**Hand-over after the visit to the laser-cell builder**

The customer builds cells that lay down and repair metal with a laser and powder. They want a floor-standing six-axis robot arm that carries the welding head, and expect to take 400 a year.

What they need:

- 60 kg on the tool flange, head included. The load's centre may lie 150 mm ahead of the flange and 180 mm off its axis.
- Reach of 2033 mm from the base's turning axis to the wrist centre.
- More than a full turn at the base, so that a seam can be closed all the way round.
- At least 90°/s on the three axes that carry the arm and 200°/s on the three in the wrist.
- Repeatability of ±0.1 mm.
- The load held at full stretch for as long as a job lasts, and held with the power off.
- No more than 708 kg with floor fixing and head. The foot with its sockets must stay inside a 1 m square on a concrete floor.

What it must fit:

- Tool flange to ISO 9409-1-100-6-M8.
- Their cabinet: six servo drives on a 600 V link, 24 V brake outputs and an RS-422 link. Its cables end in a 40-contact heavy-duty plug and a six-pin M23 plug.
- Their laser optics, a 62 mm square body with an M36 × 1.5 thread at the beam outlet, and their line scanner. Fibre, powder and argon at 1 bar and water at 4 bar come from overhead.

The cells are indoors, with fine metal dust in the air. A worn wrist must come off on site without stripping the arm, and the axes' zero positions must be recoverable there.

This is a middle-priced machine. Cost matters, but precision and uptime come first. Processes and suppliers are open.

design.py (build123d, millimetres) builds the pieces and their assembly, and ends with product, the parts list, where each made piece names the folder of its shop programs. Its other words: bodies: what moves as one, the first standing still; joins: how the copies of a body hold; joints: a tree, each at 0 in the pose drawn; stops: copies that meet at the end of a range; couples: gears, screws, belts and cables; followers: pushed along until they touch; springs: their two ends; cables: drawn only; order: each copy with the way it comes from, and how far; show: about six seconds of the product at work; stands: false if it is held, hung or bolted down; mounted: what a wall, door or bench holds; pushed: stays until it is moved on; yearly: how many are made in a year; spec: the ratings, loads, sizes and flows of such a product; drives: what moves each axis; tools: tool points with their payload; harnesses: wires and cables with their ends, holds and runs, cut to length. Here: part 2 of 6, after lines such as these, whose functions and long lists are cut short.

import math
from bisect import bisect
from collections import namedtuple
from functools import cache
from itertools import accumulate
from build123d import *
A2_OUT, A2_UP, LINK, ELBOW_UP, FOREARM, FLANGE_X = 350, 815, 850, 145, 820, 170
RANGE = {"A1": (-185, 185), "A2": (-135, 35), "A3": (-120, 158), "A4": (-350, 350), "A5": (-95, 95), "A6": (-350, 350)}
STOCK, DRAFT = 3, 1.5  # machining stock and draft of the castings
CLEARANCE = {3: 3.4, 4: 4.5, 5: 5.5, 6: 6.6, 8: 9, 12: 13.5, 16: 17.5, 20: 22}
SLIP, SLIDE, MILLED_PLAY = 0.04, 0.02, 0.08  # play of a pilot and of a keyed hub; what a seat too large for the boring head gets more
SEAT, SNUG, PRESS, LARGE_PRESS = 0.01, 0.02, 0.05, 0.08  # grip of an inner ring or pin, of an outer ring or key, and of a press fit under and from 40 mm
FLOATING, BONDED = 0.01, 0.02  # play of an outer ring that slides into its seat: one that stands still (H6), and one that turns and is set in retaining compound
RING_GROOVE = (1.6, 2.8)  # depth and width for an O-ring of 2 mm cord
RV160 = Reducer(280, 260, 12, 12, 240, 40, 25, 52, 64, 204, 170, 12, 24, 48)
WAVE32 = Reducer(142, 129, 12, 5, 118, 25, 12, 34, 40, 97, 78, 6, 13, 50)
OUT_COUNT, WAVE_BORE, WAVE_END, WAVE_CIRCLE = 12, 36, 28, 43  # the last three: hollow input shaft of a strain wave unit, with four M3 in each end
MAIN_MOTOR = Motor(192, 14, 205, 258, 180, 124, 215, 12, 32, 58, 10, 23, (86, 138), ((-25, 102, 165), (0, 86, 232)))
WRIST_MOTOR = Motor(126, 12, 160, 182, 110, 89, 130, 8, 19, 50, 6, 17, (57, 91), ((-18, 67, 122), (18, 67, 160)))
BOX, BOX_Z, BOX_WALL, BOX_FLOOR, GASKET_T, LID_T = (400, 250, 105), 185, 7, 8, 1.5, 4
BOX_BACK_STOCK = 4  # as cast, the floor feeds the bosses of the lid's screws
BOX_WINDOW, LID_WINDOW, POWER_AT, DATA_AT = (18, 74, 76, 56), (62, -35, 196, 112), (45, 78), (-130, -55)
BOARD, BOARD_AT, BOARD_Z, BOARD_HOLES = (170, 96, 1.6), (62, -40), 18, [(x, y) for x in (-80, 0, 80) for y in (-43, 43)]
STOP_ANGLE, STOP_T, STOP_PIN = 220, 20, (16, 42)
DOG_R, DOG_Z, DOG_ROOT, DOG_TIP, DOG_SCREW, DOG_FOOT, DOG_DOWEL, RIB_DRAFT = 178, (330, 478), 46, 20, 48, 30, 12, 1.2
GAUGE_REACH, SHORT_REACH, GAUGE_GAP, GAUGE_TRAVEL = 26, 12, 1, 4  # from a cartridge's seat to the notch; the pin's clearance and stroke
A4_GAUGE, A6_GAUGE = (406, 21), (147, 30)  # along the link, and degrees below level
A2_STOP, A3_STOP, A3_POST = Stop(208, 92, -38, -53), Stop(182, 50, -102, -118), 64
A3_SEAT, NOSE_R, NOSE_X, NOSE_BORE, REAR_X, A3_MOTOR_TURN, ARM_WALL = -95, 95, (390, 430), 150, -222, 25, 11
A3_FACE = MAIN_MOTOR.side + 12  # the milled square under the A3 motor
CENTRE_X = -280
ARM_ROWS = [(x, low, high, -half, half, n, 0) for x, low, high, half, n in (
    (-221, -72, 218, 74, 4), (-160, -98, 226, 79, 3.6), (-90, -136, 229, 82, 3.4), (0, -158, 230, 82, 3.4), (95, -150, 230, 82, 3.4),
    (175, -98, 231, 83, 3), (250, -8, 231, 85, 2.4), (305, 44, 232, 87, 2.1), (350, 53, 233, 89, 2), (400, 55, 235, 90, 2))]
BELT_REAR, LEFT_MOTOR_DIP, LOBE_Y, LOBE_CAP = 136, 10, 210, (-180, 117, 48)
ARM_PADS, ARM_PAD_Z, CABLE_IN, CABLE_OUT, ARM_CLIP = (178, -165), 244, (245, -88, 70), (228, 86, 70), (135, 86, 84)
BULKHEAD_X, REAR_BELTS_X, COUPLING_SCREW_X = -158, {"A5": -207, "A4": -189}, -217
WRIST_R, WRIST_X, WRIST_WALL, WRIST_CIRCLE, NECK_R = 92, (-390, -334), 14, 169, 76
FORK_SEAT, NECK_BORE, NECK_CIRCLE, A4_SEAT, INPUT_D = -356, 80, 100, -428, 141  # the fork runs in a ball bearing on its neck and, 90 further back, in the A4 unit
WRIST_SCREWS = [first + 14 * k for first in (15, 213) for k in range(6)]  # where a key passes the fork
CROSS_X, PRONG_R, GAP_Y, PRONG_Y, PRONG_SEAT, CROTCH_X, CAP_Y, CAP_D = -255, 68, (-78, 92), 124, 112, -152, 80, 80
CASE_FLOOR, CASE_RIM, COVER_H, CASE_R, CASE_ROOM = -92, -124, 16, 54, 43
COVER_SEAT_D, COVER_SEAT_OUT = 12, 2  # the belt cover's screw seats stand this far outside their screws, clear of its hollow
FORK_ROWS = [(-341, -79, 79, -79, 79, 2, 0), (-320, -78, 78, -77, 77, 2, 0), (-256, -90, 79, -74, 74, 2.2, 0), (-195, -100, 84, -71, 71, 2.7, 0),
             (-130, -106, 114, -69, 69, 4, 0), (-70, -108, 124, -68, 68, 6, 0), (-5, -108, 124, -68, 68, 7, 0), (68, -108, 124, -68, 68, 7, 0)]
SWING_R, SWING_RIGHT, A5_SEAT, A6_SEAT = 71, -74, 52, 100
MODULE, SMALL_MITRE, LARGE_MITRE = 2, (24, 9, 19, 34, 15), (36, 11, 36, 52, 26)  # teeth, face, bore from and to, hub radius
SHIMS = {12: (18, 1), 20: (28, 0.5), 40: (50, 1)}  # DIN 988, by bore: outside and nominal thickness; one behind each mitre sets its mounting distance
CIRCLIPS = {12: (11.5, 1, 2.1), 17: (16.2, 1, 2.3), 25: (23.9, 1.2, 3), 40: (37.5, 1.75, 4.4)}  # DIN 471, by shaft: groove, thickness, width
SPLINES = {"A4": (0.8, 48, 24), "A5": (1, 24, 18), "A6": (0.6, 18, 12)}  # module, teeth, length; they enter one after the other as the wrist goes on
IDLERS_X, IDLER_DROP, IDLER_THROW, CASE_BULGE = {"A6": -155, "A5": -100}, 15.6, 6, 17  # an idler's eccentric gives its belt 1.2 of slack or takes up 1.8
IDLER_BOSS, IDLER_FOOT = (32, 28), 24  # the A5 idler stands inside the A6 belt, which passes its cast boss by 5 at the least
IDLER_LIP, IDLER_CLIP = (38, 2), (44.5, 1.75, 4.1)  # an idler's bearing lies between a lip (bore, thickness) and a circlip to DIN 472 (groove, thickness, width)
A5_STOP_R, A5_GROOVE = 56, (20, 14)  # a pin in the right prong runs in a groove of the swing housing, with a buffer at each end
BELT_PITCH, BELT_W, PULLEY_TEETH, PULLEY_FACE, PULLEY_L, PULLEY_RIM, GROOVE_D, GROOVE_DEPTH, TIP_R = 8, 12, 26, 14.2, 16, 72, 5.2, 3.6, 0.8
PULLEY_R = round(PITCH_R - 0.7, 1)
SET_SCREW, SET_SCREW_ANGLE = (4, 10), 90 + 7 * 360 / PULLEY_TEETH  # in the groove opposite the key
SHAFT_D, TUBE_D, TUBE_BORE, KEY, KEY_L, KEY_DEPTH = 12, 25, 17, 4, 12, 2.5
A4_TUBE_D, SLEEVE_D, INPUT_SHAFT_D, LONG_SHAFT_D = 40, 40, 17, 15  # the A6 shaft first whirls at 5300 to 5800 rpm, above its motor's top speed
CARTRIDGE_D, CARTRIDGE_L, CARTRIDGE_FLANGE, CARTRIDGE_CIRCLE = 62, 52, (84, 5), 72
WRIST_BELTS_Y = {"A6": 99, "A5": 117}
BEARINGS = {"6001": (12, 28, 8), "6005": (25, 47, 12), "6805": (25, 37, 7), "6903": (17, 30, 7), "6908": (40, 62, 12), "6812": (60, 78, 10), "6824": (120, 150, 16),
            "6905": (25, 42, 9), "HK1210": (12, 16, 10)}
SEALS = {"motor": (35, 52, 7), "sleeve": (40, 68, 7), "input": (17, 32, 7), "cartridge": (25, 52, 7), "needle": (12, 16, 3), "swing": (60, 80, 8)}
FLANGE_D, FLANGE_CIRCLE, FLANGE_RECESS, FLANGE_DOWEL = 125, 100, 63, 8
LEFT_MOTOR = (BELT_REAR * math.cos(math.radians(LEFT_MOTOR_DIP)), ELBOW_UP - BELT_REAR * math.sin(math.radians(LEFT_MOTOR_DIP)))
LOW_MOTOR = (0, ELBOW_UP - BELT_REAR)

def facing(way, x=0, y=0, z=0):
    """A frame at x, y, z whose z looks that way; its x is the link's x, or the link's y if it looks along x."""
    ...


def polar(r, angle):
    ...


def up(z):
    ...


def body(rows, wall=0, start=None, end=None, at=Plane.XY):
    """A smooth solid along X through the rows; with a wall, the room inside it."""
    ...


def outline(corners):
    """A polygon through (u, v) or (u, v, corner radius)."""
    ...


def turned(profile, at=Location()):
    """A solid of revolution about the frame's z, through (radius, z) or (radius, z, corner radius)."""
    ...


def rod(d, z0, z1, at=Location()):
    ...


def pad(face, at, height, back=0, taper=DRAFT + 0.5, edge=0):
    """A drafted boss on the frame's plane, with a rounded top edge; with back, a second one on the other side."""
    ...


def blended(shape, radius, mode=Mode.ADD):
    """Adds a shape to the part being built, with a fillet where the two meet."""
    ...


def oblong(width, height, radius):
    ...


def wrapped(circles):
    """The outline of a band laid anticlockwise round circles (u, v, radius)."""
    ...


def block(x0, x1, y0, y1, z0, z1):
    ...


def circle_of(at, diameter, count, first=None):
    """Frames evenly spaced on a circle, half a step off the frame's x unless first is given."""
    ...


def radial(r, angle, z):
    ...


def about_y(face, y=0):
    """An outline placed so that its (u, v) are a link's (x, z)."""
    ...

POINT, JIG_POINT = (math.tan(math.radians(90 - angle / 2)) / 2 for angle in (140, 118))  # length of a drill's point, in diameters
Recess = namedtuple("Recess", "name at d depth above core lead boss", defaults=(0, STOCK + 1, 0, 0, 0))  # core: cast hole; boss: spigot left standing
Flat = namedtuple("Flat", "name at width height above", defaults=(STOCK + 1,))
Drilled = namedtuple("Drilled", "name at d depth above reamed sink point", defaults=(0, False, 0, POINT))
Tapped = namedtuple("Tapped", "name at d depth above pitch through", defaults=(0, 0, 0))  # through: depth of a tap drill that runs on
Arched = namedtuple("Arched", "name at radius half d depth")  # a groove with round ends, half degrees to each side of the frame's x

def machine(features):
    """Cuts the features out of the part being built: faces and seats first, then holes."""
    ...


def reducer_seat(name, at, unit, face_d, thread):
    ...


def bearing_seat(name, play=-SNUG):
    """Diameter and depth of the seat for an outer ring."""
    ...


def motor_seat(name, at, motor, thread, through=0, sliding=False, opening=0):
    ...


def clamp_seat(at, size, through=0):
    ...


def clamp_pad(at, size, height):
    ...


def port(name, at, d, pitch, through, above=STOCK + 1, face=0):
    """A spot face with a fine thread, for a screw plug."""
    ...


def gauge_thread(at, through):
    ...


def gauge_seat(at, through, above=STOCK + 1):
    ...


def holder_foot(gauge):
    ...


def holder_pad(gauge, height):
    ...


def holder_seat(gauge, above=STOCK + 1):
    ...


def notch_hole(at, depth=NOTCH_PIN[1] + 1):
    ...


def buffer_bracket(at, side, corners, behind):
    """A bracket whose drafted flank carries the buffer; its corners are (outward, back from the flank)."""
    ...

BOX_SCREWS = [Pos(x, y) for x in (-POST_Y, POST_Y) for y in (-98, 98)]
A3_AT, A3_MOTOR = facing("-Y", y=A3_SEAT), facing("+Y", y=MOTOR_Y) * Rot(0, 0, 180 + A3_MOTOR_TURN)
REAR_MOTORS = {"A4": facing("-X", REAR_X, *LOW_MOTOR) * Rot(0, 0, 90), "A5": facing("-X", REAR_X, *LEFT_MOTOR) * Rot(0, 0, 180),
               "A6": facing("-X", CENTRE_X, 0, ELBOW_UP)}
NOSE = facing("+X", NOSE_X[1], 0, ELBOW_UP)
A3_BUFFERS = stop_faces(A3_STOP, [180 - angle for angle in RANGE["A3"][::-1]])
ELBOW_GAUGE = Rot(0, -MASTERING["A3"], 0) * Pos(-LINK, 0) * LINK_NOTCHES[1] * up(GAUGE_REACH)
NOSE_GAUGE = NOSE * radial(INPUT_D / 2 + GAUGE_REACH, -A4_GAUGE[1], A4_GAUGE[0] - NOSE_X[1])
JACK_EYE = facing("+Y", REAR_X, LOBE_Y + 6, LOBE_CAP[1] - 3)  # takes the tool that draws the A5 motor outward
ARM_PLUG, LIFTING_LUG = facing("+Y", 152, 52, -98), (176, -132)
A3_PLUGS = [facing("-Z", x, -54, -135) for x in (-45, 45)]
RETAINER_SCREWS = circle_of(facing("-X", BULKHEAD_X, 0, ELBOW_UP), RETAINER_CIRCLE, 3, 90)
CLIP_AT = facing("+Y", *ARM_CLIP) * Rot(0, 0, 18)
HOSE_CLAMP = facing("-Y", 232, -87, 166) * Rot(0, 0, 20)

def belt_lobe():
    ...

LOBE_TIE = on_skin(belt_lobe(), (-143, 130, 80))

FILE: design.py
@cache
def arm_outside():
    side = WRIST_MOTOR.side + 6
    ridge = outline([(way * u, way * v, r) for way in (1, -1) for u, v, r in ((19, -66, 15), (22, 0, 200), (19, 66, 15))])
    with BuildPart() as belt_case:
        add(belt_lobe())
        fillet(belt_case.faces().sort_by(Axis.Y)[-1].edges(), 4)
    with BuildPart() as arm:
        add(body([(CENTRE_X - 10, *ARM_ROWS[0][1:]), *ARM_ROWS], at=Plane.XZ))
        blended(belt_case.part, 16)
        for x in ARM_PADS:  # pads for equipment
            blended(pad(ridge, Pos(x, 0, ARM_PAD_Z - 70), 71, taper=6), 8)
        split(bisect_by=Plane.YZ.offset(REAR_X - STOCK))
        for x, z, length in ((REAR_X, LOW_MOTOR[1], 60), (CENTRE_X, ELBOW_UP, 110)):  # seats of the rear motors
            add(pad(oblong(length, side + 4, 8), facing("-Y", x - STOCK - 2 + length / 2, 0, z), side / 2, back=side / 2, taper=1.2, edge=5))
        add(pad(oblong(A3_FACE, A3_FACE, 30), A3_MOTOR * up(-60), 60 + STOCK))
        blended(turned([(0, 10), (148, 10), (145, STOCK - A3_SEAT), (0, STOCK - A3_SEAT)], facing("-Y")), 8)
        add(turned([(0, NOSE_X[0] - NOSE_X[1] - 3), (NOSE_R, NOSE_X[0] - NOSE_X[1], 3), (NOSE_R, STOCK), (0, STOCK)], NOSE))
        add(pad(outline([(150, -90), (*LIFTING_LUG, 5), (225, -20)]), facing("-Y"), 14, back=14, edge=3))  # lifting lug
        add(turned([(0, -13.5), (11.5, -13.5, 2), (11, 0, 2), (0, 0)], JACK_EYE))
        for way, (x, y, z), d in (("-Y", CABLE_IN, 58), ("+Y", CABLE_OUT, 72)):
            add(turned([(0, -30), (d / 2 + 2, -30), (d / 2, STOCK), (0, STOCK)], facing(way, x, y, z)))
        add([turned([(0, -45), (15, -45), (13, STOCK), (0, STOCK)], ARM_PLUG), turned([(0, -5), (12.5, -5), (10, 0), (0, 0)], NOSE_GAUGE)])
        add(pad(oblong(52, 40, 6), facing("-Y", 0, 0, holder_foot(ELBOW_GAUGE).position.Z + 16), -A3_SEAT, taper=RIB_DRAFT))
        add([clamp_pad(CLIP_AT, "small", 14), clamp_pad(HOSE_CLAMP, "hose", 48)])
        for at, way in zip(A3_BUFFERS, (-1, 1)):  # posts of the A3 buffers
            blended(buffer_bracket(at, way, [(-22, 0, 5), (24, 0, 5), (24, A3_POST - 14, 20), (-22, A3_POST, 12)], 70), 6)
    return arm.part


@cache
def arm_rooms():
    """The hollow for shafts and cables, the belt chamber behind the bulkhead, and the gear chamber of A3"""
    axis, pilot = facing("+X", 0, 0, ELBOW_UP), WRIST_MOTOR.opening
    with BuildPart() as room:
        add(body([(REAR_X + 14, *ARM_ROWS[0][1:]), *ARM_ROWS[1:]], ARM_WALL, at=Plane.XZ))
        add(turned([(0, -100), (149, -100), (149, -40), (76, -36), (76, 40), (126, 46), (126, 100), (0, 100)], facing("+Y")), mode=Mode.SUBTRACT)
        add(pad(oblong(A3_FACE + 2 * ARM_WALL, A3_FACE + 2 * ARM_WALL, 20), A3_MOTOR * facing("-Z", z=ARM_WALL), 2 * ARM_WALL), mode=Mode.SUBTRACT)  # wall under the motor's face
        add([block(BULKHEAD_X + 1, BULKHEAD_X + 18, -100, 100, 60, 240), turned([(0, -20), (17, -20), (18, 20), (0, 20)], ARM_PLUG)], mode=Mode.SUBTRACT)
        extrude(facing("+X", REAR_X + 14) * wrapped([(20, ELBOW_UP - 4, 54), (LEFT_MOTOR[0] + 6, LEFT_MOTOR[1], 58)]), amount=46)
        add(rod(BEARINGS["6908"][1] - 2 * STOCK, BULKHEAD_X - 10, BULKHEAD_X + 30, axis))
        add(rod(NOSE_BORE - 2 * STOCK, NOSE_X[0], NOSE_X[1] + 10, axis))
        for at in REAR_MOTORS.values():
            add(rod(pilot, at.position.X - REAR_X - 20, 10, at))
    bore, motor = RV160.body / 2 - STOCK, MAIN_MOTOR.opening / 2
    return [room.part, turned([(0, 10), (bore, 10), (bore - 1, -44), (motor, -46), (motor, -190), (0, -190)], A3_AT)]


ARM_FEATURES = [
    *reducer_seat("A3", A3_AT, RV160, 298, 28),
    Recess("cable boss", facing("-Y", *CABLE_IN), 68), Recess("cable hole", facing("-Y", *CABLE_IN), 42, 32, 0.5, 0, 1),
    Flat("A3 motor face", A3_MOTOR, A3_FACE, A3_FACE, 20), *motor_seat("A3", A3_MOTOR, MAIN_MOTOR, 24, 30),
    Recess("elbow boss", facing("+Y", *CABLE_OUT), 78), Recess("elbow hole", facing("+Y", *CABLE_OUT), 58, 32, 0.5, 0, 1),
    Recess("belt inspection hole", facing("+Y", LOBE_CAP[0], LOBE_Y, LOBE_CAP[1]), LOBE_CAP[2], 22, 0.5, 0, 1),
    *clamp_seat(CLIP_AT, "small", 24), *clamp_seat(HOSE_CLAMP, "hose"), Tapped("tie mount thread", LOBE_TIE, 5, 12, 1),
    gauge_thread(NOSE_GAUGE, 27), *holder_seat(ELBOW_GAUGE), *port("drain", ARM_PLUG, 16, 1.5, 28, 24),
    Tapped("jack thread", JACK_EYE, 6, 8),
    *[f for at in A3_PLUGS for f in port("oil port", at, 10, 1, 40, 18, 22)],
    Recess("nose face", NOSE, 2 * NOSE_R + 6, above=6, core=NOSE_BORE - 12), Recess("wrist pilot", NOSE, NOSE_BORE, 32, 0.5, NOSE_BORE - 8, 1),
    *[Tapped("wrist threads", NOSE * Pos(*polar(WRIST_CIRCLE / 2, a)), 6, 16) for a in WRIST_SCREWS],
    *[Flat(f"{name} motor face", at, WRIST_MOTOR.side + 10, WRIST_MOTOR.side + 10, 6) for name, at in REAR_MOTORS.items()],
    *[f for name, at in REAR_MOTORS.items() for f in motor_seat(name, at, WRIST_MOTOR, 17, sliding=name in REAR_BELTS_X)],
    Recess("coupling passage", REAR_MOTORS["A6"] * up(-5), WRIST_MOTOR.opening + 5.6, REAR_X - CENTRE_X + 11, 0.5, WRIST_MOTOR.opening - 2),
    Recess("tube bearing seat", facing("-X", BULKHEAD_X, 0, ELBOW_UP), *bearing_seat("6908"), 0.5, 54),
    *[Tapped("retainer threads", p, 4, 10) for p in RETAINER_SCREWS],
    *[Flat("equipment pad", Pos(x, 0, ARM_PAD_Z), 40, 136, 6) for x in ARM_PADS],
    *[Tapped("equipment threads", Pos(x, y, ARM_PAD_Z), 8, 14) for x in ARM_PADS for y in (-45, 45)],
    *[Tapped("buffer threads", at, 8, 14, 1) for at in A3_BUFFERS]]


def make_forearm():
    with BuildPart() as arm:
        add(arm_outside())
        add(arm_rooms(), mode=Mode.SUBTRACT)
        machine(ARM_FEATURES)
    return arm.part


# ======== Wrist fork ========
A4_AT, CAP_AT, PRONG_AT = facing("-X", A4_SEAT), facing("+Y", CROSS_X, CAP_Y), facing("+Y", y=PRONG_SEAT)
INPUT_AT, NECK_AT, A4_CASE = (facing("-X", x) * Rot(0, 0, A4_GAUGE[1]) for x in (CROSS_X, FORK_SEAT, A4_SEAT))
CARTRIDGES = [facing("-Y", x, CASE_FLOOR) for x in (CROSS_X, 0)]
COVER_AT = facing("-Y", CROSS_X / 2, CASE_RIM)
COVER_R, CASE_FACE = (CASE_R + CASE_ROOM) / 2, (2 * CASE_R - CROSS_X + 8, 2 * CASE_R + CASE_BULGE + 8)
CASE_CORNERS = [(CROSS_X / 2, 0), *[(x - CROSS_X / 2, -CASE_BULGE) for x in IDLERS_X.values()], (-CROSS_X / 2, 0)]
COVER_SCREWS, COVER_SEATS = ([*[Pos(k * CROSS_X / 6, r) for k in (-3, -1, 1, 3)], *[Pos(x, y - r) for x, y in CASE_CORNERS], *[Pos(side * (r - CROSS_X / 2), 0) for side in (-1, 1)]]
                             for r in (COVER_R, COVER_R + COVER_SEAT_OUT))
IDLER_SEATS = {axis: facing("-Y", x, CASE_FLOOR + WRIST_BELTS_Y["A6"] - WRIST_BELTS_Y[axis], -IDLER_DROP) for axis, x in IDLERS_X.items()}
A5_STOP_AT = facing("-Y", -A5_STOP_R, SWING_RIGHT + A5_GROOVE[1] - 2 - STOP_PIN[1])
SWING_NOTCH = facing("-Y", 0, SWING_RIGHT, -SWING_R - 10) * Rot(0, 0, 180)
FORK_GAUGE, CROTCH_PLUG = SWING_NOTCH * up(GAUGE_REACH), facing("+X", CROTCH_X, 0, -25)
FORK_PLUGS = [Pos(-275, -74, 50), Pos(-222, -52, 61)]  # the vent, which opens into the gap round the cartridge, and the filler
CAP_LOCK, CAP_SCREW = (76, -13), (6, 12)  # root and place of the gear cap's groove, and its set screws
CAP_SCREWS = [CAP_AT * radial(CAP_LOCK[0] / 2 + CAP_SCREW[1], angle, CAP_LOCK[1]) for angle in (75, 125)]
NOTCH_AT, NOTCH_PLATE, NOTCH_SCREWS = Pos(-213, -6, 70), (84, 14, 5), [Pos(x, 0) for x in (-30, 30)]


def case_outline(radius, corners=CASE_CORNERS):
    return wrapped([(*corner, radius) for corner in corners])


def fork_gap():
    right, left = GAP_Y[0], GAP_Y[1] + 1
    return outline([(100, right), (100, left), (-95, left, 60), (CROTCH_X, 45, 50), (CROTCH_X, -38, 24), (-92, right, 40)])


@cache
def fork_outside():
    with BuildPart() as fork:
        add(body(FORK_ROWS, end=(PRONG_R, "y")))
        blended(Solid.extrude(COVER_AT * up(STOCK) * case_outline(CASE_R, CASE_CORNERS[::3]), (0, 95, 0)), 6)  # belt case
        blended(Solid.extrude(up(-90) * fork_gap(), (0, 0, 180)), 6, Mode.SUBTRACT)
        extrude(COVER_AT * up(STOCK) * case_outline(CASE_R - 0.5), amount=CASE_RIM - STOCK - GAP_Y[0] + 2)  # its bulge
        add(turned([(0, -50), (CAP_D / 2 + 22, -50), (CAP_D / 2 + 5, STOCK), (0, STOCK)], CAP_AT))
        add(turned([(0, GAP_Y[1] - 2), (WAVE32.out_d / 2 - 1, GAP_Y[1] - 2), (WAVE32.out_d / 2 - 1, GAP_Y[1] + 8), (0, GAP_Y[1] + 8)], facing("+Y")))
        add([rod(BEARINGS["6824"][0] + 2 * STOCK, -20, STOCK, NECK_AT), holder_pad(FORK_GAUGE, 16)])
    return fork.part

@cache
def fork_rooms():
    """The gear chamber with its three mouths, and the belt case"""
    with BuildPart() as room:
        add(turned([(0, CROSS_X - 53), (61, CROSS_X - 53, 10), (58, CROTCH_X - 16, 22), (0, CROTCH_X - 16)], facing("+X")))
        add([turned([(0, -15), (6, -15, 2), (8, -5), (0, -5)], NOTCH_AT * p) for p in NOTCH_SCREWS], mode=Mode.SUBTRACT)  # keep the threads out of the oil
        add(rod(CAP_D - 2 * STOCK, -CAP_Y, 10, CAP_AT))
        add(rod(NECK_BORE - 2 * STOCK, -60, 10, NECK_AT))
        extrude(COVER_AT * up(10) * case_outline(CASE_ROOM), amount=CASE_RIM - CASE_FLOOR - 10 + 2)
        add([pad(oblong(26, 44, 10), A5_STOP_AT * up(-12), 14), pad(oblong(*IDLER_BOSS, 12), IDLER_SEATS["A5"] * Pos(IDLER_THROW - 2, 0, -18), 20)], mode=Mode.SUBTRACT)
        for at, depth in zip(CARTRIDGES, (50, 25)):
            add(rod(CARTRIDGE_D - 2 * STOCK, -depth, 10, at))
    return [room.part]


PRONG_FACE = Recess("inner face of the left prong", facing("-Y", y=GAP_Y[1]), WAVE32.out_d + 2)
FORK_FEATURES = [
    Flat("cover face", COVER_AT * Pos(0, -CASE_BULGE / 2), *CASE_FACE), *[Tapped("cover threads", COVER_AT * p, 4, 10) for p in COVER_SCREWS],
    *[f for at, depth in zip(CARTRIDGES, (42, 16)) for f in (Recess("cartridge face", at, CARTRIDGE_FLANGE[0] + 1, above=3, core=50),
                                                             Recess("cartridge seat", at, CARTRIDGE_D, depth, 0.5, 52, 0.5))],
    *[Tapped("cartridge threads", p, 4, 8) for at in CARTRIDGES for p in circle_of(at, CARTRIDGE_CIRCLE, 4)],
    Recess("cap face", CAP_AT, CAP_D + 16, core=70), Recess("cap seat", CAP_AT, CAP_D, 40, 0.5, 72, 0.7),
    *[Tapped("cap screw threads", at * up(2), CAP_SCREW[0], 16, through=17) for at in CAP_SCREWS],
    Recess("screw recess", PRONG_AT, 100, above=PRONG_Y - PRONG_SEAT + 1), Recess("pilot seat", PRONG_AT, WAVE32.bore, PRONG_SEAT - GAP_Y[1] + 3, 0.5, 0, 0.5),
    *[Drilled("A5 output holes", p, CLEARANCE[6], PRONG_SEAT - GAP_Y[1] + 3) for p in circle_of(PRONG_AT, WAVE32.out_circle, OUT_COUNT)],
    Recess("neck face", NECK_AT, BEARINGS["6824"][0] + 12, core=70), Recess("input housing seat", NECK_AT, NECK_BORE, 50, 0.5, 72, 1),
    Recess("neck journal", NECK_AT, BEARINGS["6824"][0] + 40.4, BEARINGS["6824"][2], 0.5, boss=BEARINGS["6824"][0] + SNUG),
    Recess("neck shoulder", NECK_AT * up(-BEARINGS["6824"][2]), 168.4, 2, 0.5, boss=128),
    Recess("neck", NECK_AT * up(-BEARINGS["6824"][2] - 2), 2 * NECK_R + 40.4, 8, 0.5, boss=2 * NECK_R),
    *[Tapped("neck threads", p, 8, 21) for p in circle_of(NECK_AT, NECK_CIRCLE, 8)],
    *[f for at in IDLER_SEATS.values() for f in (Recess("idler face", at * Pos(IDLER_THROW, 0), 56, above=3), Tapped("idler threads", at * Pos(IDLER_THROW, 0), 6, 14))],
    Recess("stop pin face", A5_STOP_AT, 30, above=3), Drilled("stop pin hole", A5_STOP_AT, STOP_PIN[0], 28, reamed=True), *holder_seat(FORK_GAUGE),
    *[f for at in FORK_PLUGS for f in port("oil port", at, 10, 1, 42, 12)], Tapped("oil drain", CROTCH_PLUG, 10, 11, pitch=1, through=20),
    Flat("notch plate seat", NOTCH_AT, NOTCH_PLATE[0] + 12, 22, 6), *[Tapped("notch plate threads", NOTCH_AT * p, 4, 7) for p in NOTCH_SCREWS]]


def make_fork():
    with BuildPart() as fork:
        add(fork_outside())
        add(fork_rooms(), mode=Mode.SUBTRACT)
        machine([*FORK_FEATURES, PRONG_FACE])
    return fork.part


@cache
def belt_cover_outside():
    with BuildPart() as cover:
        add(pad(case_outline(CASE_R), up(-2), COVER_H + 2, taper=3, edge=5))
    return cover.part


def belt_cover_rooms():
    return [pad(case_outline(CASE_ROOM - 1), up(-6), COVER_H + 2, taper=3, edge=3)]


BELT_COVER_FEATURES = [Flat("joint face", facing("-Z", y=-CASE_BULGE / 2), *CASE_FACE, 3),
                       *[Recess("screw seats", p * up(8), COVER_SEAT_D, above=COVER_H - 7) for p in COVER_SEATS],
                       *[Drilled("screw holes", p * up(8), CLEARANCE[4], 8.2) for p in COVER_SCREWS]]


def make_belt_cover():
    with BuildPart() as cover:
        add(belt_cover_outside())
        add(belt_cover_rooms(), mode=Mode.SUBTRACT)
        machine(BELT_COVER_FEATURES)
    return cover.part


# ======== Swing housing ========
A5_AT, A6_AT, SWING_BEARING = facing("+Y", y=A5_SEAT), facing("+X", A6_SEAT), facing("-Y", y=SWING_RIGHT)
SWING_PLUG = facing("-Z", 0, -10, 2 - SWING_R)
STOP_GROOVE = Arched("stop groove", SWING_BEARING * Rot(0, 0, 180), A5_STOP_R,
                     round(RANGE["A5"][1] + 0.5 + 2 * math.degrees(math.asin((STOP_PIN[0] + A5_GROOVE[0]) / 4 / A5_STOP_R)), 1), *A5_GROOVE)


@cache
def swing_outside():
    with BuildPart() as swing:
        add(turned([(0, SWING_RIGHT - STOCK), (SWING_R, SWING_RIGHT - STOCK), (SWING_R, A5_SEAT + STOCK), (0, A5_SEAT + STOCK)], facing("+Y")))
        add(turned([(0, 0), (50, 0), (64, 40, 30), (SWING_R - 2, 72, 10), (SWING_R + 2, 76, 3), (SWING_R + 2, A6_SEAT + STOCK), (0, A6_SEAT + STOCK)], facing("+X")))
        extrude(about_y(outline([(-18, -60), (-9, -SWING_R - 19, 7), (9, -SWING_R - 19, 7), (18, -60)]), SWING_RIGHT + 12), amount=12 + STOCK)  # ear for the notch
    return swing.part


@cache
def swing_rooms():
    with BuildPart() as room:
        add(turned([(0, SWING_RIGHT - 10), (36, SWING_RIGHT - 10), (36, SWING_RIGHT + 22), (54, SWING_RIGHT + 22, 8), (54, A5_SEAT - 30),
                    (WAVE32.body / 2 - STOCK, A5_SEAT + 10), (0, A5_SEAT + 10)], facing("+Y")))
        add(turned([(0, 20), (30, 20), (30, A6_SEAT - WAVE32.depth - 4), (WAVE32.body / 2 - STOCK, A6_SEAT - WAVE32.depth + 3),
                    (WAVE32.body / 2 - STOCK, A6_SEAT + 10), (0, A6_SEAT + 10)], facing("+X")))
    return [room.part]


SWING_FEATURES = [
    *[f._replace(above=22) if f.name.endswith("face") else f for f in reducer_seat("A5", A5_AT, WAVE32, 2 * SWING_R + 1, 15)],
    Recess("bearing face", SWING_BEARING, 2 * SWING_R + 42, core=66), Recess("seal seat", SWING_BEARING, *SEALS["swing"][1:], 0.5, 70, 0.5),
    Recess("bearing seat", SWING_BEARING * up(-SEALS["swing"][2]), *bearing_seat("6812"), 0.5, 70), STOP_GROOVE, notch_hole(SWING_NOTCH),
    *reducer_seat("A6", A6_AT, WAVE32, 2 * SWING_R + 10, 15),
    *port("oil port", SWING_PLUG, 10, 1, 20)]


def make_swing_housing():
    with BuildPart() as swing:
        add(swing_outside())
        add(swing_rooms(), mode=Mode.SUBTRACT)
        machine(SWING_FEATURES)
    return swing.part


# ======== Connector box
LID_SCREWS = [Pos(x * (BOX[0] / 2 - 10), y * (BOX[1] / 2 - 10)) for x in (-1, 0, 1) for y in (-1, 0, 1) if x or y]
BOARD_SCREWS = [Pos(BOARD_AT[0] + x, BOARD_AT[1] + y, BOARD_Z) for x, y in BOARD_HOLES]
# A sheet wall on a bare rib parts the motor cores from the board; the earth rail stands on its foot.
PARTITION, PARTITION_T, PARTITION_AT = (BOX[0] - 2 * BOX_WALL - 4, 23, BOX[2] - BOARD_Z), 2, Pos(0, 13, BOARD_Z)  # length, foot, height
RIB_Y, RIB, PARTITION_NOTCH = 14, (344, 18), 24
RAIL_X, RAIL_L, RAIL_PITCH, LID_EARTH = -113, 90, 8, (-150, 85)
RAIL_AT = PARTITION_AT * Pos(RAIL_X, RIB_Y, PARTITION_T) * Rot(0, 0, 90)
PARTITION_HOLES = [Pos(x, RIB_Y) for x in (RAIL_X - RAIL_L / 2, RAIL_X + RAIL_L / 2, 45, 158)]
# Each cable's jacket is ringed off where it lies in its screen clamp, which presses the braids together and earths them all round on bare posts.
ScreenClamp = namedtuple("ScreenClamp", "at bore spacing middle")
SCREEN_CLAMPS = {"motor": ScreenClamp(Pos(-72, BOX_WINDOW[1], 36), 28.5, 42, 18), "resolver": ScreenClamp(Pos(-58, 0, 42) * Rot(0, 0, -90), 16, 30, 13)}
SCREEN_SCREWS = {kind: [c.at * Pos(0, side * c.spacing / 2) for side in (-1, 1)] for kind, c in SCREEN_CLAMPS.items()}
SCREEN_POSTS = [p for pair in SCREEN_SCREWS.values() for p in pair]


@cache
def box_outside():
    return pad(oblong(*BOX[:2], 14), facing("-Z", z=BOX[2] + 2), BOX[2] + 2 + BOX_BACK_STOCK, taper=1.2, edge=BOX_BACK_STOCK + 2.5)


@cache
def box_rooms():
    with BuildSketch() as plan:
        add(oblong(BOX[0] - 2 * BOX_WALL, BOX[1] - 2 * BOX_WALL, 7))
        with Locations(*LID_SCREWS):
            Circle(8, mode=Mode.SUBTRACT)
    with BuildPart() as room:
        extrude(up(BOX_FLOOR) * plan.face(), amount=BOX[2] + 10 - BOX_FLOOR)
        add([turned([(0, -12), (6, -12), (5, 2), (0, 2)], p) for p in BOARD_SCREWS], mode=Mode.SUBTRACT)
        add([turned([(0, BOX_FLOOR - 2 - p.position.Z), (8, BOX_FLOOR - 2 - p.position.Z), (6.5, 2), (0, 2)], p) for p in SCREEN_POSTS], mode=Mode.SUBTRACT)
        add(pad(oblong(*RIB, 8), PARTITION_AT * Pos(0, RIB_Y, -12), 14), mode=Mode.SUBTRACT)
        extrude(Pos(*BOX_WINDOW[:2], -10) * oblong(*BOX_WINDOW[2:], 25), amount=20)
    return [room.part]


BOX_FEATURES = [Flat("back", facing("-Z"), BOX[0] + 4, BOX[1] + 4, BOX_BACK_STOCK + 1), Flat("rim", up(BOX[2]), BOX[0] + 4, BOX[1] + 4, 3),
                *[Drilled("fixing holes", p * facing("-Z"), CLEARANCE[8], BOX_FLOOR + 1) for p in BOX_SCREWS],
                Flat("earth rib", PARTITION_AT * Pos(0, RIB_Y), RIB[0] + 6, RIB[1] + 4, 3), *[Tapped("earth threads", PARTITION_AT * p, 5, 12) for p in PARTITION_HOLES],
                *[f for p in SCREEN_POSTS for f in (Recess("screen posts", p, 22, above=3), Tapped("screen clamp threads", p, 5, 12))],
                *[Tapped("lid threads", p * up(BOX[2]), 5, 12) for p in LID_SCREWS],
                *[f for p in BOARD_SCREWS for f in (Recess("board posts", p, 22, above=3), Tapped("board threads", p, 3, 8))]]


def make_connector_box():
    with BuildPart() as box:
        add(box_outside())
        add(box_rooms(), mode=Mode.SUBTRACT)
        machine(BOX_FEATURES)
    return box.part


def partition_notch():
    """Middle and floor of the notch by which the resolver cables reach their clamp."""
    clamp = SCREEN_CLAMPS["resolver"]
    return clamp.at.position.X, clamp.at.position.Z + clamp.middle - PARTITION_NOTCH / 2 - BOARD_Z


def make_partition():
    (length, foot, height), t, (x, floor) = PARTITION, PARTITION_T, partition_notch()
    with BuildPart() as wall:
        extrude(facing("+X") * outline([(0, 0, 2 * t), (foot, 0), (foot, t), (t, t, t), (t, height), (0, height)]), amount=length / 2, both=True)
        extrude(about_y(Pos(x, floor + height / 2) * oblong(PARTITION_NOTCH, height, 10)), amount=2 * t, both=True, mode=Mode.SUBTRACT)
        add([rod(CLEARANCE[5], 0, t, p) for p in PARTITION_HOLES], mode=Mode.SUBTRACT)
    return wall.part


# ======== Turned pieces ========
def stepped(outside, inside=(), edge=0.5):
    """A turned profile from steps (diameter, from, to) or cones (diameter, from, to, diameter at the end), with a lead-in on each outer corner."""
    def run(steps):
        return [p for s in steps for p in ((s[0] / 2, s[1]), (s[-1 if len(s) > 3 else 0] / 2, s[2]))]
    ring = run(outside) + (run(inside)[::-1] or [(0, outside[-1][2]), (0, outside[0][1])])
    ring = [Vector(*p) for p, q in zip(ring, ring[1:] + ring[:1]) if p != q]
    profile = []
    for a, b, c in zip(ring[-1:] + ring[:-1], ring, ring[1:] + ring[:1]):
        come, go = (b - a).normalized(), (c - b).normalized()
        sharp = come.cross(go).Z > 0.99 and b.X > 0 and min((b - a).length, (c - b).length) > 2.5 * edge
        profile += [b - come * edge, b + go * edge] if sharp else [b]
    return [(round(p.X, 3), round(p.Y, 3)) for p in profile]


def keyseat(d, z, width=KEY - SNUG):
    """The pocket for a parallel key to DIN 6885, tight fit P9, on the +x side of a shaft."""
    with BuildPart() as pocket:
        with BuildSketch(Plane.YZ.offset(d / 2 - KEY_DEPTH)):
            with Locations((0, z)):
                SlotOverall(KEY_L, width, rotation=90)
        extrude(amount=KEY)
    return pocket.part


def keyway(width, reach, z0, z1):
    return block(0, reach, -width / 2, width / 2, z0, z1)


def clip_groove(shaft, z):
    """Root, from and to of a circlip's groove that begins at z."""
    return CIRCLIPS[shaft][0], z, z + CIRCLIPS[shaft][1] + 0.1


def relief(root, z0, z1):
    return turned([(root / 2, z0), (root, z0), (root, z1), (root / 2, z1)])


def spline_sizes(axis):
    """Diameters of the shaft's tips, of the hub's bore, and of the neck in which the hob runs out."""
    module, teeth, _ = SPLINES[axis]
    return [round(module * (teeth + more), 1) for more in (2, -1.7, -2.7)]


def spline_corners(axis, hub=False):
    """The outline of a shaft with involute teeth, or of the opening in its hub: a sliding fit."""
    module, teeth, _ = SPLINES[axis]
    pitch = module * teeth / 2
    def involute(r):
        angle = math.acos(min(1, pitch * math.cos(math.radians(20)) / r))
        return math.tan(angle) - angle
    radii = [pitch + module * h for h in ((-1.1, -0.4, 0.3, 1.2) if hub else (-1.25, -0.4, 0.3, 1))]
    flank = [(r, math.degrees(math.pi / 2 / teeth + involute(pitch) - involute(r) + (SLIDE if hub else -SLIDE) / pitch)) for r in radii]
    return [polar(r, 360 * k / teeth + side * half) for k in range(teeth) for side in (-1, 1) for r, half in flank[::-side]]


def spline(axis, z0, z1, hub=False):
    return Solid.extrude(up(z0) * Face(Wire.make_polygon(spline_corners(axis, hub))), (0, 0, z1 - z0))


def spline_neck(axis, end):
    return spline_sizes(axis)[2], end - SPLINES[axis][2] - 10, end - SPLINES[axis][2]


def splined_end(axis, end, blank):
    """Gives the shaft being built its neck and its teeth."""
    neck = spline_neck(axis, end)
    add(relief(*neck[:2], end), mode=Mode.SUBTRACT)
    add(spline(axis, neck[2], end) & turned([(r + 0.005 * (2 * r > neck[0]), z) for r, z in blank]))


WRIST_L, WRIST_OUT, CASE_END = WRIST_X[1] - WRIST_X[0], A4_SEAT - WAVE32.out_z - WRIST_X[0], A4_SEAT - WAVE32.flange - 8 - WRIST_X[0]
NECK_RING = [FORK_SEAT - WRIST_X[0] + z for z in (-1, BEARINGS["6824"][2] + 1)]  # the outer ring floats along its seat
WRIST_HOUSING = stepped([(138, WRIST_OUT - WRIST_WALL, CASE_END - 6), (NOSE_BORE - SLIP - MILLED_PLAY, CASE_END - 6, 0), (2 * WRIST_R, 0, WRIST_L)],
                        [(56, WRIST_OUT - WRIST_WALL, WRIST_OUT), (WAVE32.out_d, WRIST_OUT, WRIST_OUT + 3), (124, WRIST_OUT + 3, CASE_END), (INPUT_D + 2, CASE_END, NECK_RING[0]),
                         (BEARINGS["6824"][1], *NECK_RING), (2 * NECK_R + 2, NECK_RING[1], WRIST_L)], 0.8)
WRIST_BOLTS = [Pos(*polar(WRIST_CIRCLE / 2, a), WRIST_L - 10) for a in WRIST_SCREWS]
A4_OUT_SCREWS = circle_of(facing("-Z", z=WRIST_OUT - WRIST_WALL), WAVE32.out_circle, OUT_COUNT)
WRIST_HOUSING_FEATURES = [*[Drilled("output screw holes", p, CLEARANCE[6], WRIST_WALL + 0.5) for p in circle_of(up(WRIST_OUT), WAVE32.out_circle, OUT_COUNT)],
                          *[f for p in WRIST_BOLTS for f in (Recess("screw seats", p, 10.5, above=10.5), Drilled("screw holes", p, CLEARANCE[6], WRIST_L - 9.5))],
                          Drilled("gauge pin hole", radial(NOSE_BORE / 2, -A4_GAUGE[1], A4_GAUGE[0] - NOSE_X[1]), 7, 5)]


def make_wrist_housing():
    with BuildPart() as housing:
        add(turned(WRIST_HOUSING))
        machine(WRIST_HOUSING_FEATURES)
    return housing.part


A6_OUT = A6_SEAT + WAVE32.out_z
FLANGE_T = FLANGE_X - A6_OUT
TOOL_FLANGE = stepped([(WAVE32.bore - SLIP, -3, 0), (FLANGE_D - SLIP, 0, FLANGE_T)], [(0, -3, 6), (32, 6, FLANGE_T - 8), (FLANGE_RECESS, FLANGE_T - 8, FLANGE_T)], 0.8)
FLANGE_NOTCH = radial(FLANGE_D / 2 - 0.2, 180 + A6_GAUGE[1], A6_GAUGE[0] - A6_OUT)
FLANGE_SCREWS = circle_of(up(14), WAVE32.out_circle, OUT_COUNT)
TOOL_FLANGE_FEATURES = [*[Tapped("tool threads", p, 8, 16) for p in circle_of(up(FLANGE_T), FLANGE_CIRCLE, 6, 0)],
                        Drilled("dowel hole", Pos(0, FLANGE_CIRCLE / 2, FLANGE_T), FLANGE_DOWEL, 10, reamed=True), notch_hole(FLANGE_NOTCH * up(0.2))._replace(point=JIG_POINT),
                        *[f for p in FLANGE_SCREWS for f in (Recess("screw seats", p, 11, above=FLANGE_T - 13.5), Drilled("screw holes", p, CLEARANCE[6], 14.5))]]


def make_tool_flange():
    with BuildPart() as flange:
        add(turned(TOOL_FLANGE))
        machine(TOOL_FLANGE_FEATURES)
    return flange.part


GUARD_Z = WAVE32.top - 11
GUARD_AT = A6_AT * up(GUARD_Z) * Rot(0, 0, A6_GAUGE[1])
GUARD_GAUGE = radial(FLANGE_D / 2 - 0.2 + SHORT_REACH, 180, A6_GAUGE[0] - A6_SEAT - GUARD_Z)
GUARD_SCREWS = [radial((WAVE32.body - SLIP) / 2 + SET_SCREW[1], angle, 5.5) for angle in (120, 240)]
FLANGE_GUARD = stepped([(150, 0, 32)], [(WAVE32.body, 0, 11), (WAVE32.body - 6, 11, 15), (FLANGE_D + 1, 15, 32)], 1)
FLANGE_GUARD_FEATURES = [*gauge_seat(GUARD_GAUGE, 14, 1), *[Tapped("set screw threads", at * up(6.1), SET_SCREW[0], 18, through=20) for at in GUARD_SCREWS]]


def make_flange_guard():
    with BuildPart() as guard:
        add(turned(FLANGE_GUARD))
        machine(FLANGE_GUARD_FEATURES)
    return guard.part


JOURNAL_Z = [CASE_FLOOR - SWING_RIGHT - z for z in (SEALS["swing"][2] + BEARINGS["6812"][2], 0)]
CARTRIDGE_RINGS, CARTRIDGE_SEAL = (-CARTRIDGE_L, -17), CARTRIDGE_FLANGE[1] - SEALS["cartridge"][2]
CARTRIDGE = stepped([(58, -CARTRIDGE_L, JOURNAL_Z[0]), (BEARINGS["6812"][0] + SEAT, *JOURNAL_Z), (CARTRIDGE_D - SLIP, JOURNAL_Z[1], 0), (CARTRIDGE_FLANGE[0], 0, CARTRIDGE_FLANGE[1])],
                    [(bearing_seat("6005", FLOATING)[0], -CARTRIDGE_L, 12 - CARTRIDGE_L), (42, 12 - CARTRIDGE_L, CARTRIDGE_RINGS[1]),
                     (bearing_seat("6005", FLOATING)[0], CARTRIDGE_RINGS[1], CARTRIDGE_SEAL), (SEALS["cartridge"][1], CARTRIDGE_SEAL, CARTRIDGE_FLANGE[1])])
CARTRIDGE_SCREWS = circle_of(up(CARTRIDGE_FLANGE[1]), CARTRIDGE_CIRCLE, 4)
CARTRIDGE_FEATURES = [Drilled("screw holes", p, CLEARANCE[4], CARTRIDGE_FLANGE[1] + 0.5, sink=9) for p in CARTRIDGE_SCREWS]


@cache
def make_cartridge():
    with BuildPart() as cartridge:
        add(turned(CARTRIDGE))
        machine(CARTRIDGE_FEATURES)
    return cartridge.part


CAP_RING = [LARGE_MITRE[3] + SHIMS[SHAFT_D][1] - CAP_Y + z for z in (0, BEARINGS["6001"][2])]
# The cap slides in on an O-ring. Two set screws from the fork's underside, in thread sealant, lock it in a groove, and a puller takes it by the gap under its rim
GEAR_CAP = stepped([(CAP_D - SLIP, CAP_RING[0], 0), (CAP_D + 3, 0, 1.5), (CAP_D + 7, 1.5, 3.5)], [(bearing_seat("6001")[0], *CAP_RING), (24, CAP_RING[1], -14), (0, -14, 3.5)], 0.3)
# The plug slides in on an O-ring too. The prong's screws pass through its flange, and its boss has an M8 pulling thread.
PLUG_FLANGE, PLUG_TOP, SEAL_Z = 3, 9, -5
PILOT_PLUG = stepped([(WAVE32.bore - SLIP, GAP_Y[1] - PRONG_SEAT - 3, 0), (WAVE32.out_circle + 18, 0, PLUG_FLANGE), (22, PLUG_FLANGE, PLUG_TOP)])
PILOT_PLUG_FEATURES = [Tapped("pulling thread", up(PLUG_TOP), 8, 14),
                       *[Drilled("screw holes", p, CLEARANCE[6], PLUG_FLANGE + 0.5) for p in circle_of(up(PLUG_FLANGE), WAVE32.out_circle, OUT_COUNT)]]
CAP_GROOVE, PLUG_GROOVE = ((d - 2 * RING_GROOVE[0], SEAL_Z - RING_GROOVE[1] / 2, SEAL_Z + RING_GROOVE[1] / 2) for d in (CAP_D, WAVE32.bore))
LOCK_GROOVE = (CAP_LOCK[0], CAP_LOCK[1] - CAP_SCREW[0] / 2 - 0.1, CAP_LOCK[1] + CAP_SCREW[0] / 2 + 0.1)


def make_gear_cap():
    with BuildPart() as cap:
        add(turned(GEAR_CAP))
        add([relief(*CAP_GROOVE), relief(*LOCK_GROOVE)], mode=Mode.SUBTRACT)
    return cap.part


def make_pilot_plug():
    with BuildPart() as plug:
        add(turned(PILOT_PLUG))
        add(relief(*PLUG_GROOVE), mode=Mode.SUBTRACT)
        machine(PILOT_PLUG_FEATURES)
    return plug.part


# The shafts of the wrist. The three long ones are measured along the forearm from A3, the others from the point where the mitres' axes cross
CROSS = FOREARM + CROSS_X
A4_PULLEY_L, HUB_LIP = BULKHEAD_X - REAR_BELTS_X["A4"], 3
NECK_Z, A4_Z = CROSS_X - FORK_SEAT, CROSS_X - A4_SEAT
SLEEVE_END, BUSH_D, BUSH_L, INPUT_END, SOCKET_L = A4_Z - WAVE32.depth - 1, 34, 22, 122, 15
SLEEVE_RINGS, INPUT_RINGS, INPUT_SEAL = (58, 106), (58, 97), 111  # where the bearings and the inner seal begin
A4_TUBE_X = (REAR_BELTS_X["A4"] + HUB_LIP + BEARINGS["6805"][2], BULKHEAD_X + BEARINGS["6908"][2], FOREARM + A4_SEAT - 2)
A5_TUBE_X = (REAR_BELTS_X["A5"], A4_TUBE_X[0], CROSS - SLEEVE_END + SPLINES["A5"][2] + 1)
A6_SHAFT_X = (CENTRE_X + WRIST_MOTOR.shaft_length + 2, A5_TUBE_X[0] - 2, CROSS - INPUT_END + SPLINES["A6"][2] + 1)
NECKS = {axis: spline_neck(axis, x[2]) for axis, x in (("A4", A4_TUBE_X), ("A5", A5_TUBE_X), ("A6", A6_SHAFT_X))}
CROSS_CLIP = -CAP_Y - CAP_RING[1]
CROSS_SHAFT_Z = (CROSS_CLIP - 3, WRIST_BELTS_Y["A5"] + PULLEY_L)
HOLLOW_END, CUP_BORE = WRIST_BELTS_Y["A6"] + PULLEY_L, bearing_seat("HK1210")[0]
NEEDLE_END = HOLLOW_END - SEALS["needle"][2] - 1
A4_TUBE = stepped([(A4_TUBE_D + SEAT, *A4_TUBE_X[:2]), (42, A4_TUBE_X[1], NECKS["A4"][1]), (spline_sizes("A4")[0], NECKS["A4"][1], A4_TUBE_X[2])], [(32, *A4_TUBE_X[::2])])
A5_TUBE = stepped([(TUBE_D - SLIDE, A5_TUBE_X[0], REAR_BELTS_X["A4"]), (TUBE_D + SEAT, REAR_BELTS_X["A4"], A5_TUBE_X[1]), (28, A5_TUBE_X[1], NECKS["A5"][1]),
                   (spline_sizes("A5")[0], NECKS["A5"][1], A5_TUBE_X[2])], [(TUBE_BORE, *A5_TUBE_X[::2])])
A6_SHAFT = stepped([(SHAFT_D - SLIDE, *A6_SHAFT_X[:2]), (LONG_SHAFT_D, A6_SHAFT_X[1], NECKS["A6"][1]), (spline_sizes("A6")[0], NECKS["A6"][1], A6_SHAFT_X[2])])
CLIPS = {"Input sleeve": clip_groove(SLEEVE_D, SLEEVE_RINGS[1] + BEARINGS["6908"][2]), "Input shaft": clip_groove(INPUT_SHAFT_D, INPUT_RINGS[1] + BEARINGS["6903"][2]),
         "Hollow shaft": clip_groove(TUBE_D, CARTRIDGE_RINGS[1] - CASE_FLOOR + BEARINGS["6005"][2]), "Cross shaft": clip_groove(SHAFT_D, CROSS_CLIP - 1.1)}
# Beyond its circlip each shaft is ground under size, so that its bearings slide over the seal's track; the sleeve more so, as its bush swells it by 0.03.
SLEEVE_TRACK, TRACKS = SLEEVE_D - 0.07, {shaft: groove[1] + 0.5 for shaft, groove in CLIPS.items()}
GEAR_SEAT = (20 + PRESS, SMALL_MITRE[2] + 1, SMALL_MITRE[3] + SHIMS[20][1])
SLEEVE_SEAT = (SLEEVE_D + PRESS, LARGE_MITRE[2] + 1, LARGE_MITRE[3] + SHIMS[SLEEVE_D][1])

HOLLOW_SHAFT = stepped([GEAR_SEAT, (30, GEAR_SEAT[2], -CASE_FLOOR - CARTRIDGE_L), (TUBE_D + SEAT, -CASE_FLOOR - CARTRIDGE_L, TRACKS["Hollow shaft"]),
                        (TUBE_D - SLIDE, TRACKS["Hollow shaft"], HOLLOW_END)],
                       [(13, GEAR_SEAT[1], NEEDLE_END - 10), (CUP_BORE, NEEDLE_END - 10, HOLLOW_END)])
CROSS_SHAFT = [(SHAFT_D + SEAT, CROSS_SHAFT_Z[0], -LARGE_MITRE[2]), (SHAFT_D - SEAT, -LARGE_MITRE[2], HOLLOW_END + 1), (SHAFT_D - SLIDE, HOLLOW_END + 1, CROSS_SHAFT_Z[1])]  # h6 under the needles

# The input housing is built up on the bench with both driving mitres, their bearings and their seals; the long shafts only plug into it.
INPUT_HOUSING = stepped([(NECK_BORE - SLIP, SLEEVE_RINGS[0], NECK_Z), (128, NECK_Z, NECK_Z + 2), (INPUT_D, NECK_Z + 2, A4_Z)],
                        [(bearing_seat("6908", FLOATING)[0], SLEEVE_RINGS[0], SLEEVE_RINGS[0] + 12), (56, SLEEVE_RINGS[0] + 12, SLEEVE_RINGS[1]),
                         (bearing_seat("6908", FLOATING)[0], SLEEVE_RINGS[1], SLEEVE_RINGS[1] + 13), (63, SLEEVE_RINGS[1] + 13, SLEEVE_END - 10),
                         (SEALS["sleeve"][1], SLEEVE_END - 10, SLEEVE_END), (WAVE32.body, SLEEVE_END, A4_Z)], 0.7)
NECK_SCREWS, INPUT_NOTCH = circle_of(up(NECK_Z + 32), NECK_CIRCLE, 8), radial(INPUT_D / 2, 0, CROSS - A4_GAUGE[0])
INPUT_HOUSING_FEATURES = [*[Tapped("case threads", p, WAVE32.screw, 15) for p in circle_of(up(A4_Z), WAVE32.circle, WAVE32.count)], notch_hole(INPUT_NOTCH),
                          *[f for p in NECK_SCREWS for f in (Recess("screw seats", p, 14, above=14.5), Drilled("screw holes", p, CLEARANCE[8], 32.5))]]
INPUT_SLEEVE = stepped([SLEEVE_SEAT, (47, SLEEVE_SEAT[2], SLEEVE_RINGS[0]), (SLEEVE_D + SEAT, SLEEVE_RINGS[0], TRACKS["Input sleeve"]), (SLEEVE_TRACK, TRACKS["Input sleeve"], SLEEVE_END)],
                       [(31, SLEEVE_SEAT[1], INPUT_RINGS[0] - 1), (bearing_seat("6903", BONDED)[0], INPUT_RINGS[0] - 1, INPUT_RINGS[0] + 7), (26, INPUT_RINGS[0] + 7, INPUT_RINGS[1]),
                        (bearing_seat("6903", BONDED)[0], INPUT_RINGS[1], INPUT_SEAL), (SEALS["input"][1], INPUT_SEAL, SLEEVE_END - BUSH_L), (BUSH_D, SLEEVE_END - BUSH_L, SLEEVE_END)])
SPLINE_BUSH = stepped([(BUSH_D + PRESS, SLEEVE_END - BUSH_L, SLEEVE_END)], [(spline_sizes("A5")[1], SLEEVE_END - BUSH_L, SLEEVE_END - 2), (spline_sizes("A5")[1], SLEEVE_END - 2, SLEEVE_END, 28)])
INPUT_SHAFT = stepped([GEAR_SEAT, (26, GEAR_SEAT[2], INPUT_RINGS[0] - 2), (21, INPUT_RINGS[0] - 2, INPUT_RINGS[0]),
                       (INPUT_SHAFT_D + SEAT, INPUT_RINGS[0], TRACKS["Input shaft"]), (INPUT_SHAFT_D - SLIDE, TRACKS["Input shaft"], INPUT_END)])
INPUT_SOCKET = Drilled("socket", up(INPUT_END), spline_sizes("A6")[1], SOCKET_L + 4)

# Pinion shaft and input hub slide into their wave generators, and are screwed to the ends of these.
PINION_Z, HUB_Z, HUB_FLANGE = A6_SEAT - WAVE32.depth, A5_SEAT + WAVE_END, 4
PINION_SHAFT = stepped([GEAR_SEAT, (30, GEAR_SEAT[2], PINION_Z - HUB_FLANGE), (49, PINION_Z - HUB_FLANGE, PINION_Z), (WAVE_BORE - SLIDE, PINION_Z, A6_SEAT + 15)])
INPUT_HUB = stepped([(WAVE_BORE - 1, -CROSS_CLIP - 16, 2 - CROSS_CLIP), (WAVE_BORE - SLIDE, 2 - CROSS_CLIP, HUB_Z), (49, HUB_Z, HUB_Z + HUB_FLANGE)],
                    [(SHAFT_D - SNUG, -CROSS_CLIP - 16, -CROSS_CLIP), (24, -CROSS_CLIP, HUB_Z + HUB_FLANGE)])
PINION_FEATURES, INPUT_HUB_FEATURES = ([Drilled("screw holes", p, CLEARANCE[3], HUB_FLANGE + 0.5) for p in circle_of(at, WAVE_CIRCLE, 4)]
                                       for at in (facing("-Z", z=PINION_Z - HUB_FLANGE), up(HUB_Z + HUB_FLANGE)))
KEYS = {"A5 tube": (TUBE_D, A5_TUBE_X[0] + PULLEY_L / 2), "A6 shaft": (SHAFT_D, A6_SHAFT_X[0] + 9),
        "Hollow shaft": (TUBE_D, HOLLOW_END - PULLEY_L / 2), "Cross shaft": (SHAFT_D, CROSS_SHAFT_Z[1] - PULLEY_L / 2)}


def make_a4_tube():
    with BuildPart() as tube:
        add(turned(A4_TUBE))
        splined_end("A4", A4_TUBE_X[2], A4_TUBE)
    return tube.part


def make_a5_tube():
    with BuildPart() as tube:
        add(turned(A5_TUBE))
        add(keyseat(*KEYS["A5 tube"]), mode=Mode.SUBTRACT)
        splined_end("A5", A5_TUBE_X[2], A5_TUBE)
    return tube.part


def make_a6_shaft():
    with BuildPart() as shaft:
        add(turned(A6_SHAFT))
        add(keyseat(*KEYS["A6 shaft"]), mode=Mode.SUBTRACT)
        splined_end("A6", A6_SHAFT_X[2], A6_SHAFT)
    return shaft.part


def make_input_housing():
    with BuildPart() as housing:
        add(turned(INPUT_HOUSING))
        machine(INPUT_HOUSING_FEATURES)
    return housing.part


def make_input_sleeve():
    with BuildPart() as sleeve:
        add(turned(INPUT_SLEEVE))
        add(relief(*CLIPS["Input sleeve"]), mode=Mode.SUBTRACT)
    return sleeve.part


def make_spline_bush():
    with BuildPart() as bush:
        add(turned(SPLINE_BUSH))
        add(spline("A5", SLEEVE_END - BUSH_L, SLEEVE_END, hub=True), mode=Mode.SUBTRACT)
    return bush.part


def make_input_shaft():
    with BuildPart() as shaft:
        add(turned(INPUT_SHAFT))
        machine([INPUT_SOCKET])
        add([relief(*CLIPS["Input shaft"]), spline("A6", INPUT_END - SOCKET_L, INPUT_END, hub=True)], mode=Mode.SUBTRACT)
    return shaft.part


@cache
def make_cross_shaft():
    with BuildPart() as shaft:
        add(turned(stepped(CROSS_SHAFT)))
        add([keyseat(*KEYS["Cross shaft"]), relief(*CLIPS["Cross shaft"])], mode=Mode.SUBTRACT)
    return shaft.part


@cache
def make_hollow_shaft():
    with BuildPart() as shaft:
        add(turned(HOLLOW_SHAFT))
        add([keyseat(*KEYS["Hollow shaft"]), relief(*CLIPS["Hollow shaft"])], mode=Mode.SUBTRACT)
    return shaft.part


def make_pinion_shaft():
    with BuildPart() as shaft:
        add(turned(PINION_SHAFT))
        machine(PINION_FEATURES)
    return shaft.part


def make_input_hub():
    with BuildPart() as hub:
        add(turned(INPUT_HUB))
        machine(INPUT_HUB_FEATURES)
    return hub.part


# An idler's eccentric is turned about its screw by a pin key until the belt sounds right, and then clamped
IDLER_Z = WRIST_BELTS_Y["A6"] + CASE_FLOOR
IDLER_RING = IDLER_Z + IDLER_LIP[1]
ECCENTRIC_L = IDLER_RING + BEARINGS["6905"][2] + 1
ECCENTRIC = stepped([(IDLER_FOOT, 0, IDLER_RING - 1.2), (29, IDLER_RING - 1.2, IDLER_RING), (BEARINGS["6905"][0] + SEAT, IDLER_RING, ECCENTRIC_L)])
ECCENTRIC_FEATURES = [Drilled("screw hole", Pos(IDLER_THROW, 0, ECCENTRIC_L), CLEARANCE[6], ECCENTRIC_L + 0.5), Drilled("pin key hole", Pos(-IDLER_THROW, 0, ECCENTRIC_L), 5, 8)]


@cache
def make_eccentric():
    with BuildPart() as eccentric:
        add(turned(ECCENTRIC))
        machine(ECCENTRIC_FEATURES)
    return eccentric.part


# Pulleys for 8M belts, with one rim each: profile, and the keyway's width and reach
PULLEY_BLANK, HUB_SEAT = [(2 * PULLEY_R, 0, PULLEY_FACE), (PULLEY_RIM, PULLEY_FACE, PULLEY_L)], A4_TUBE_X[0] - REAR_BELTS_X["A4"]
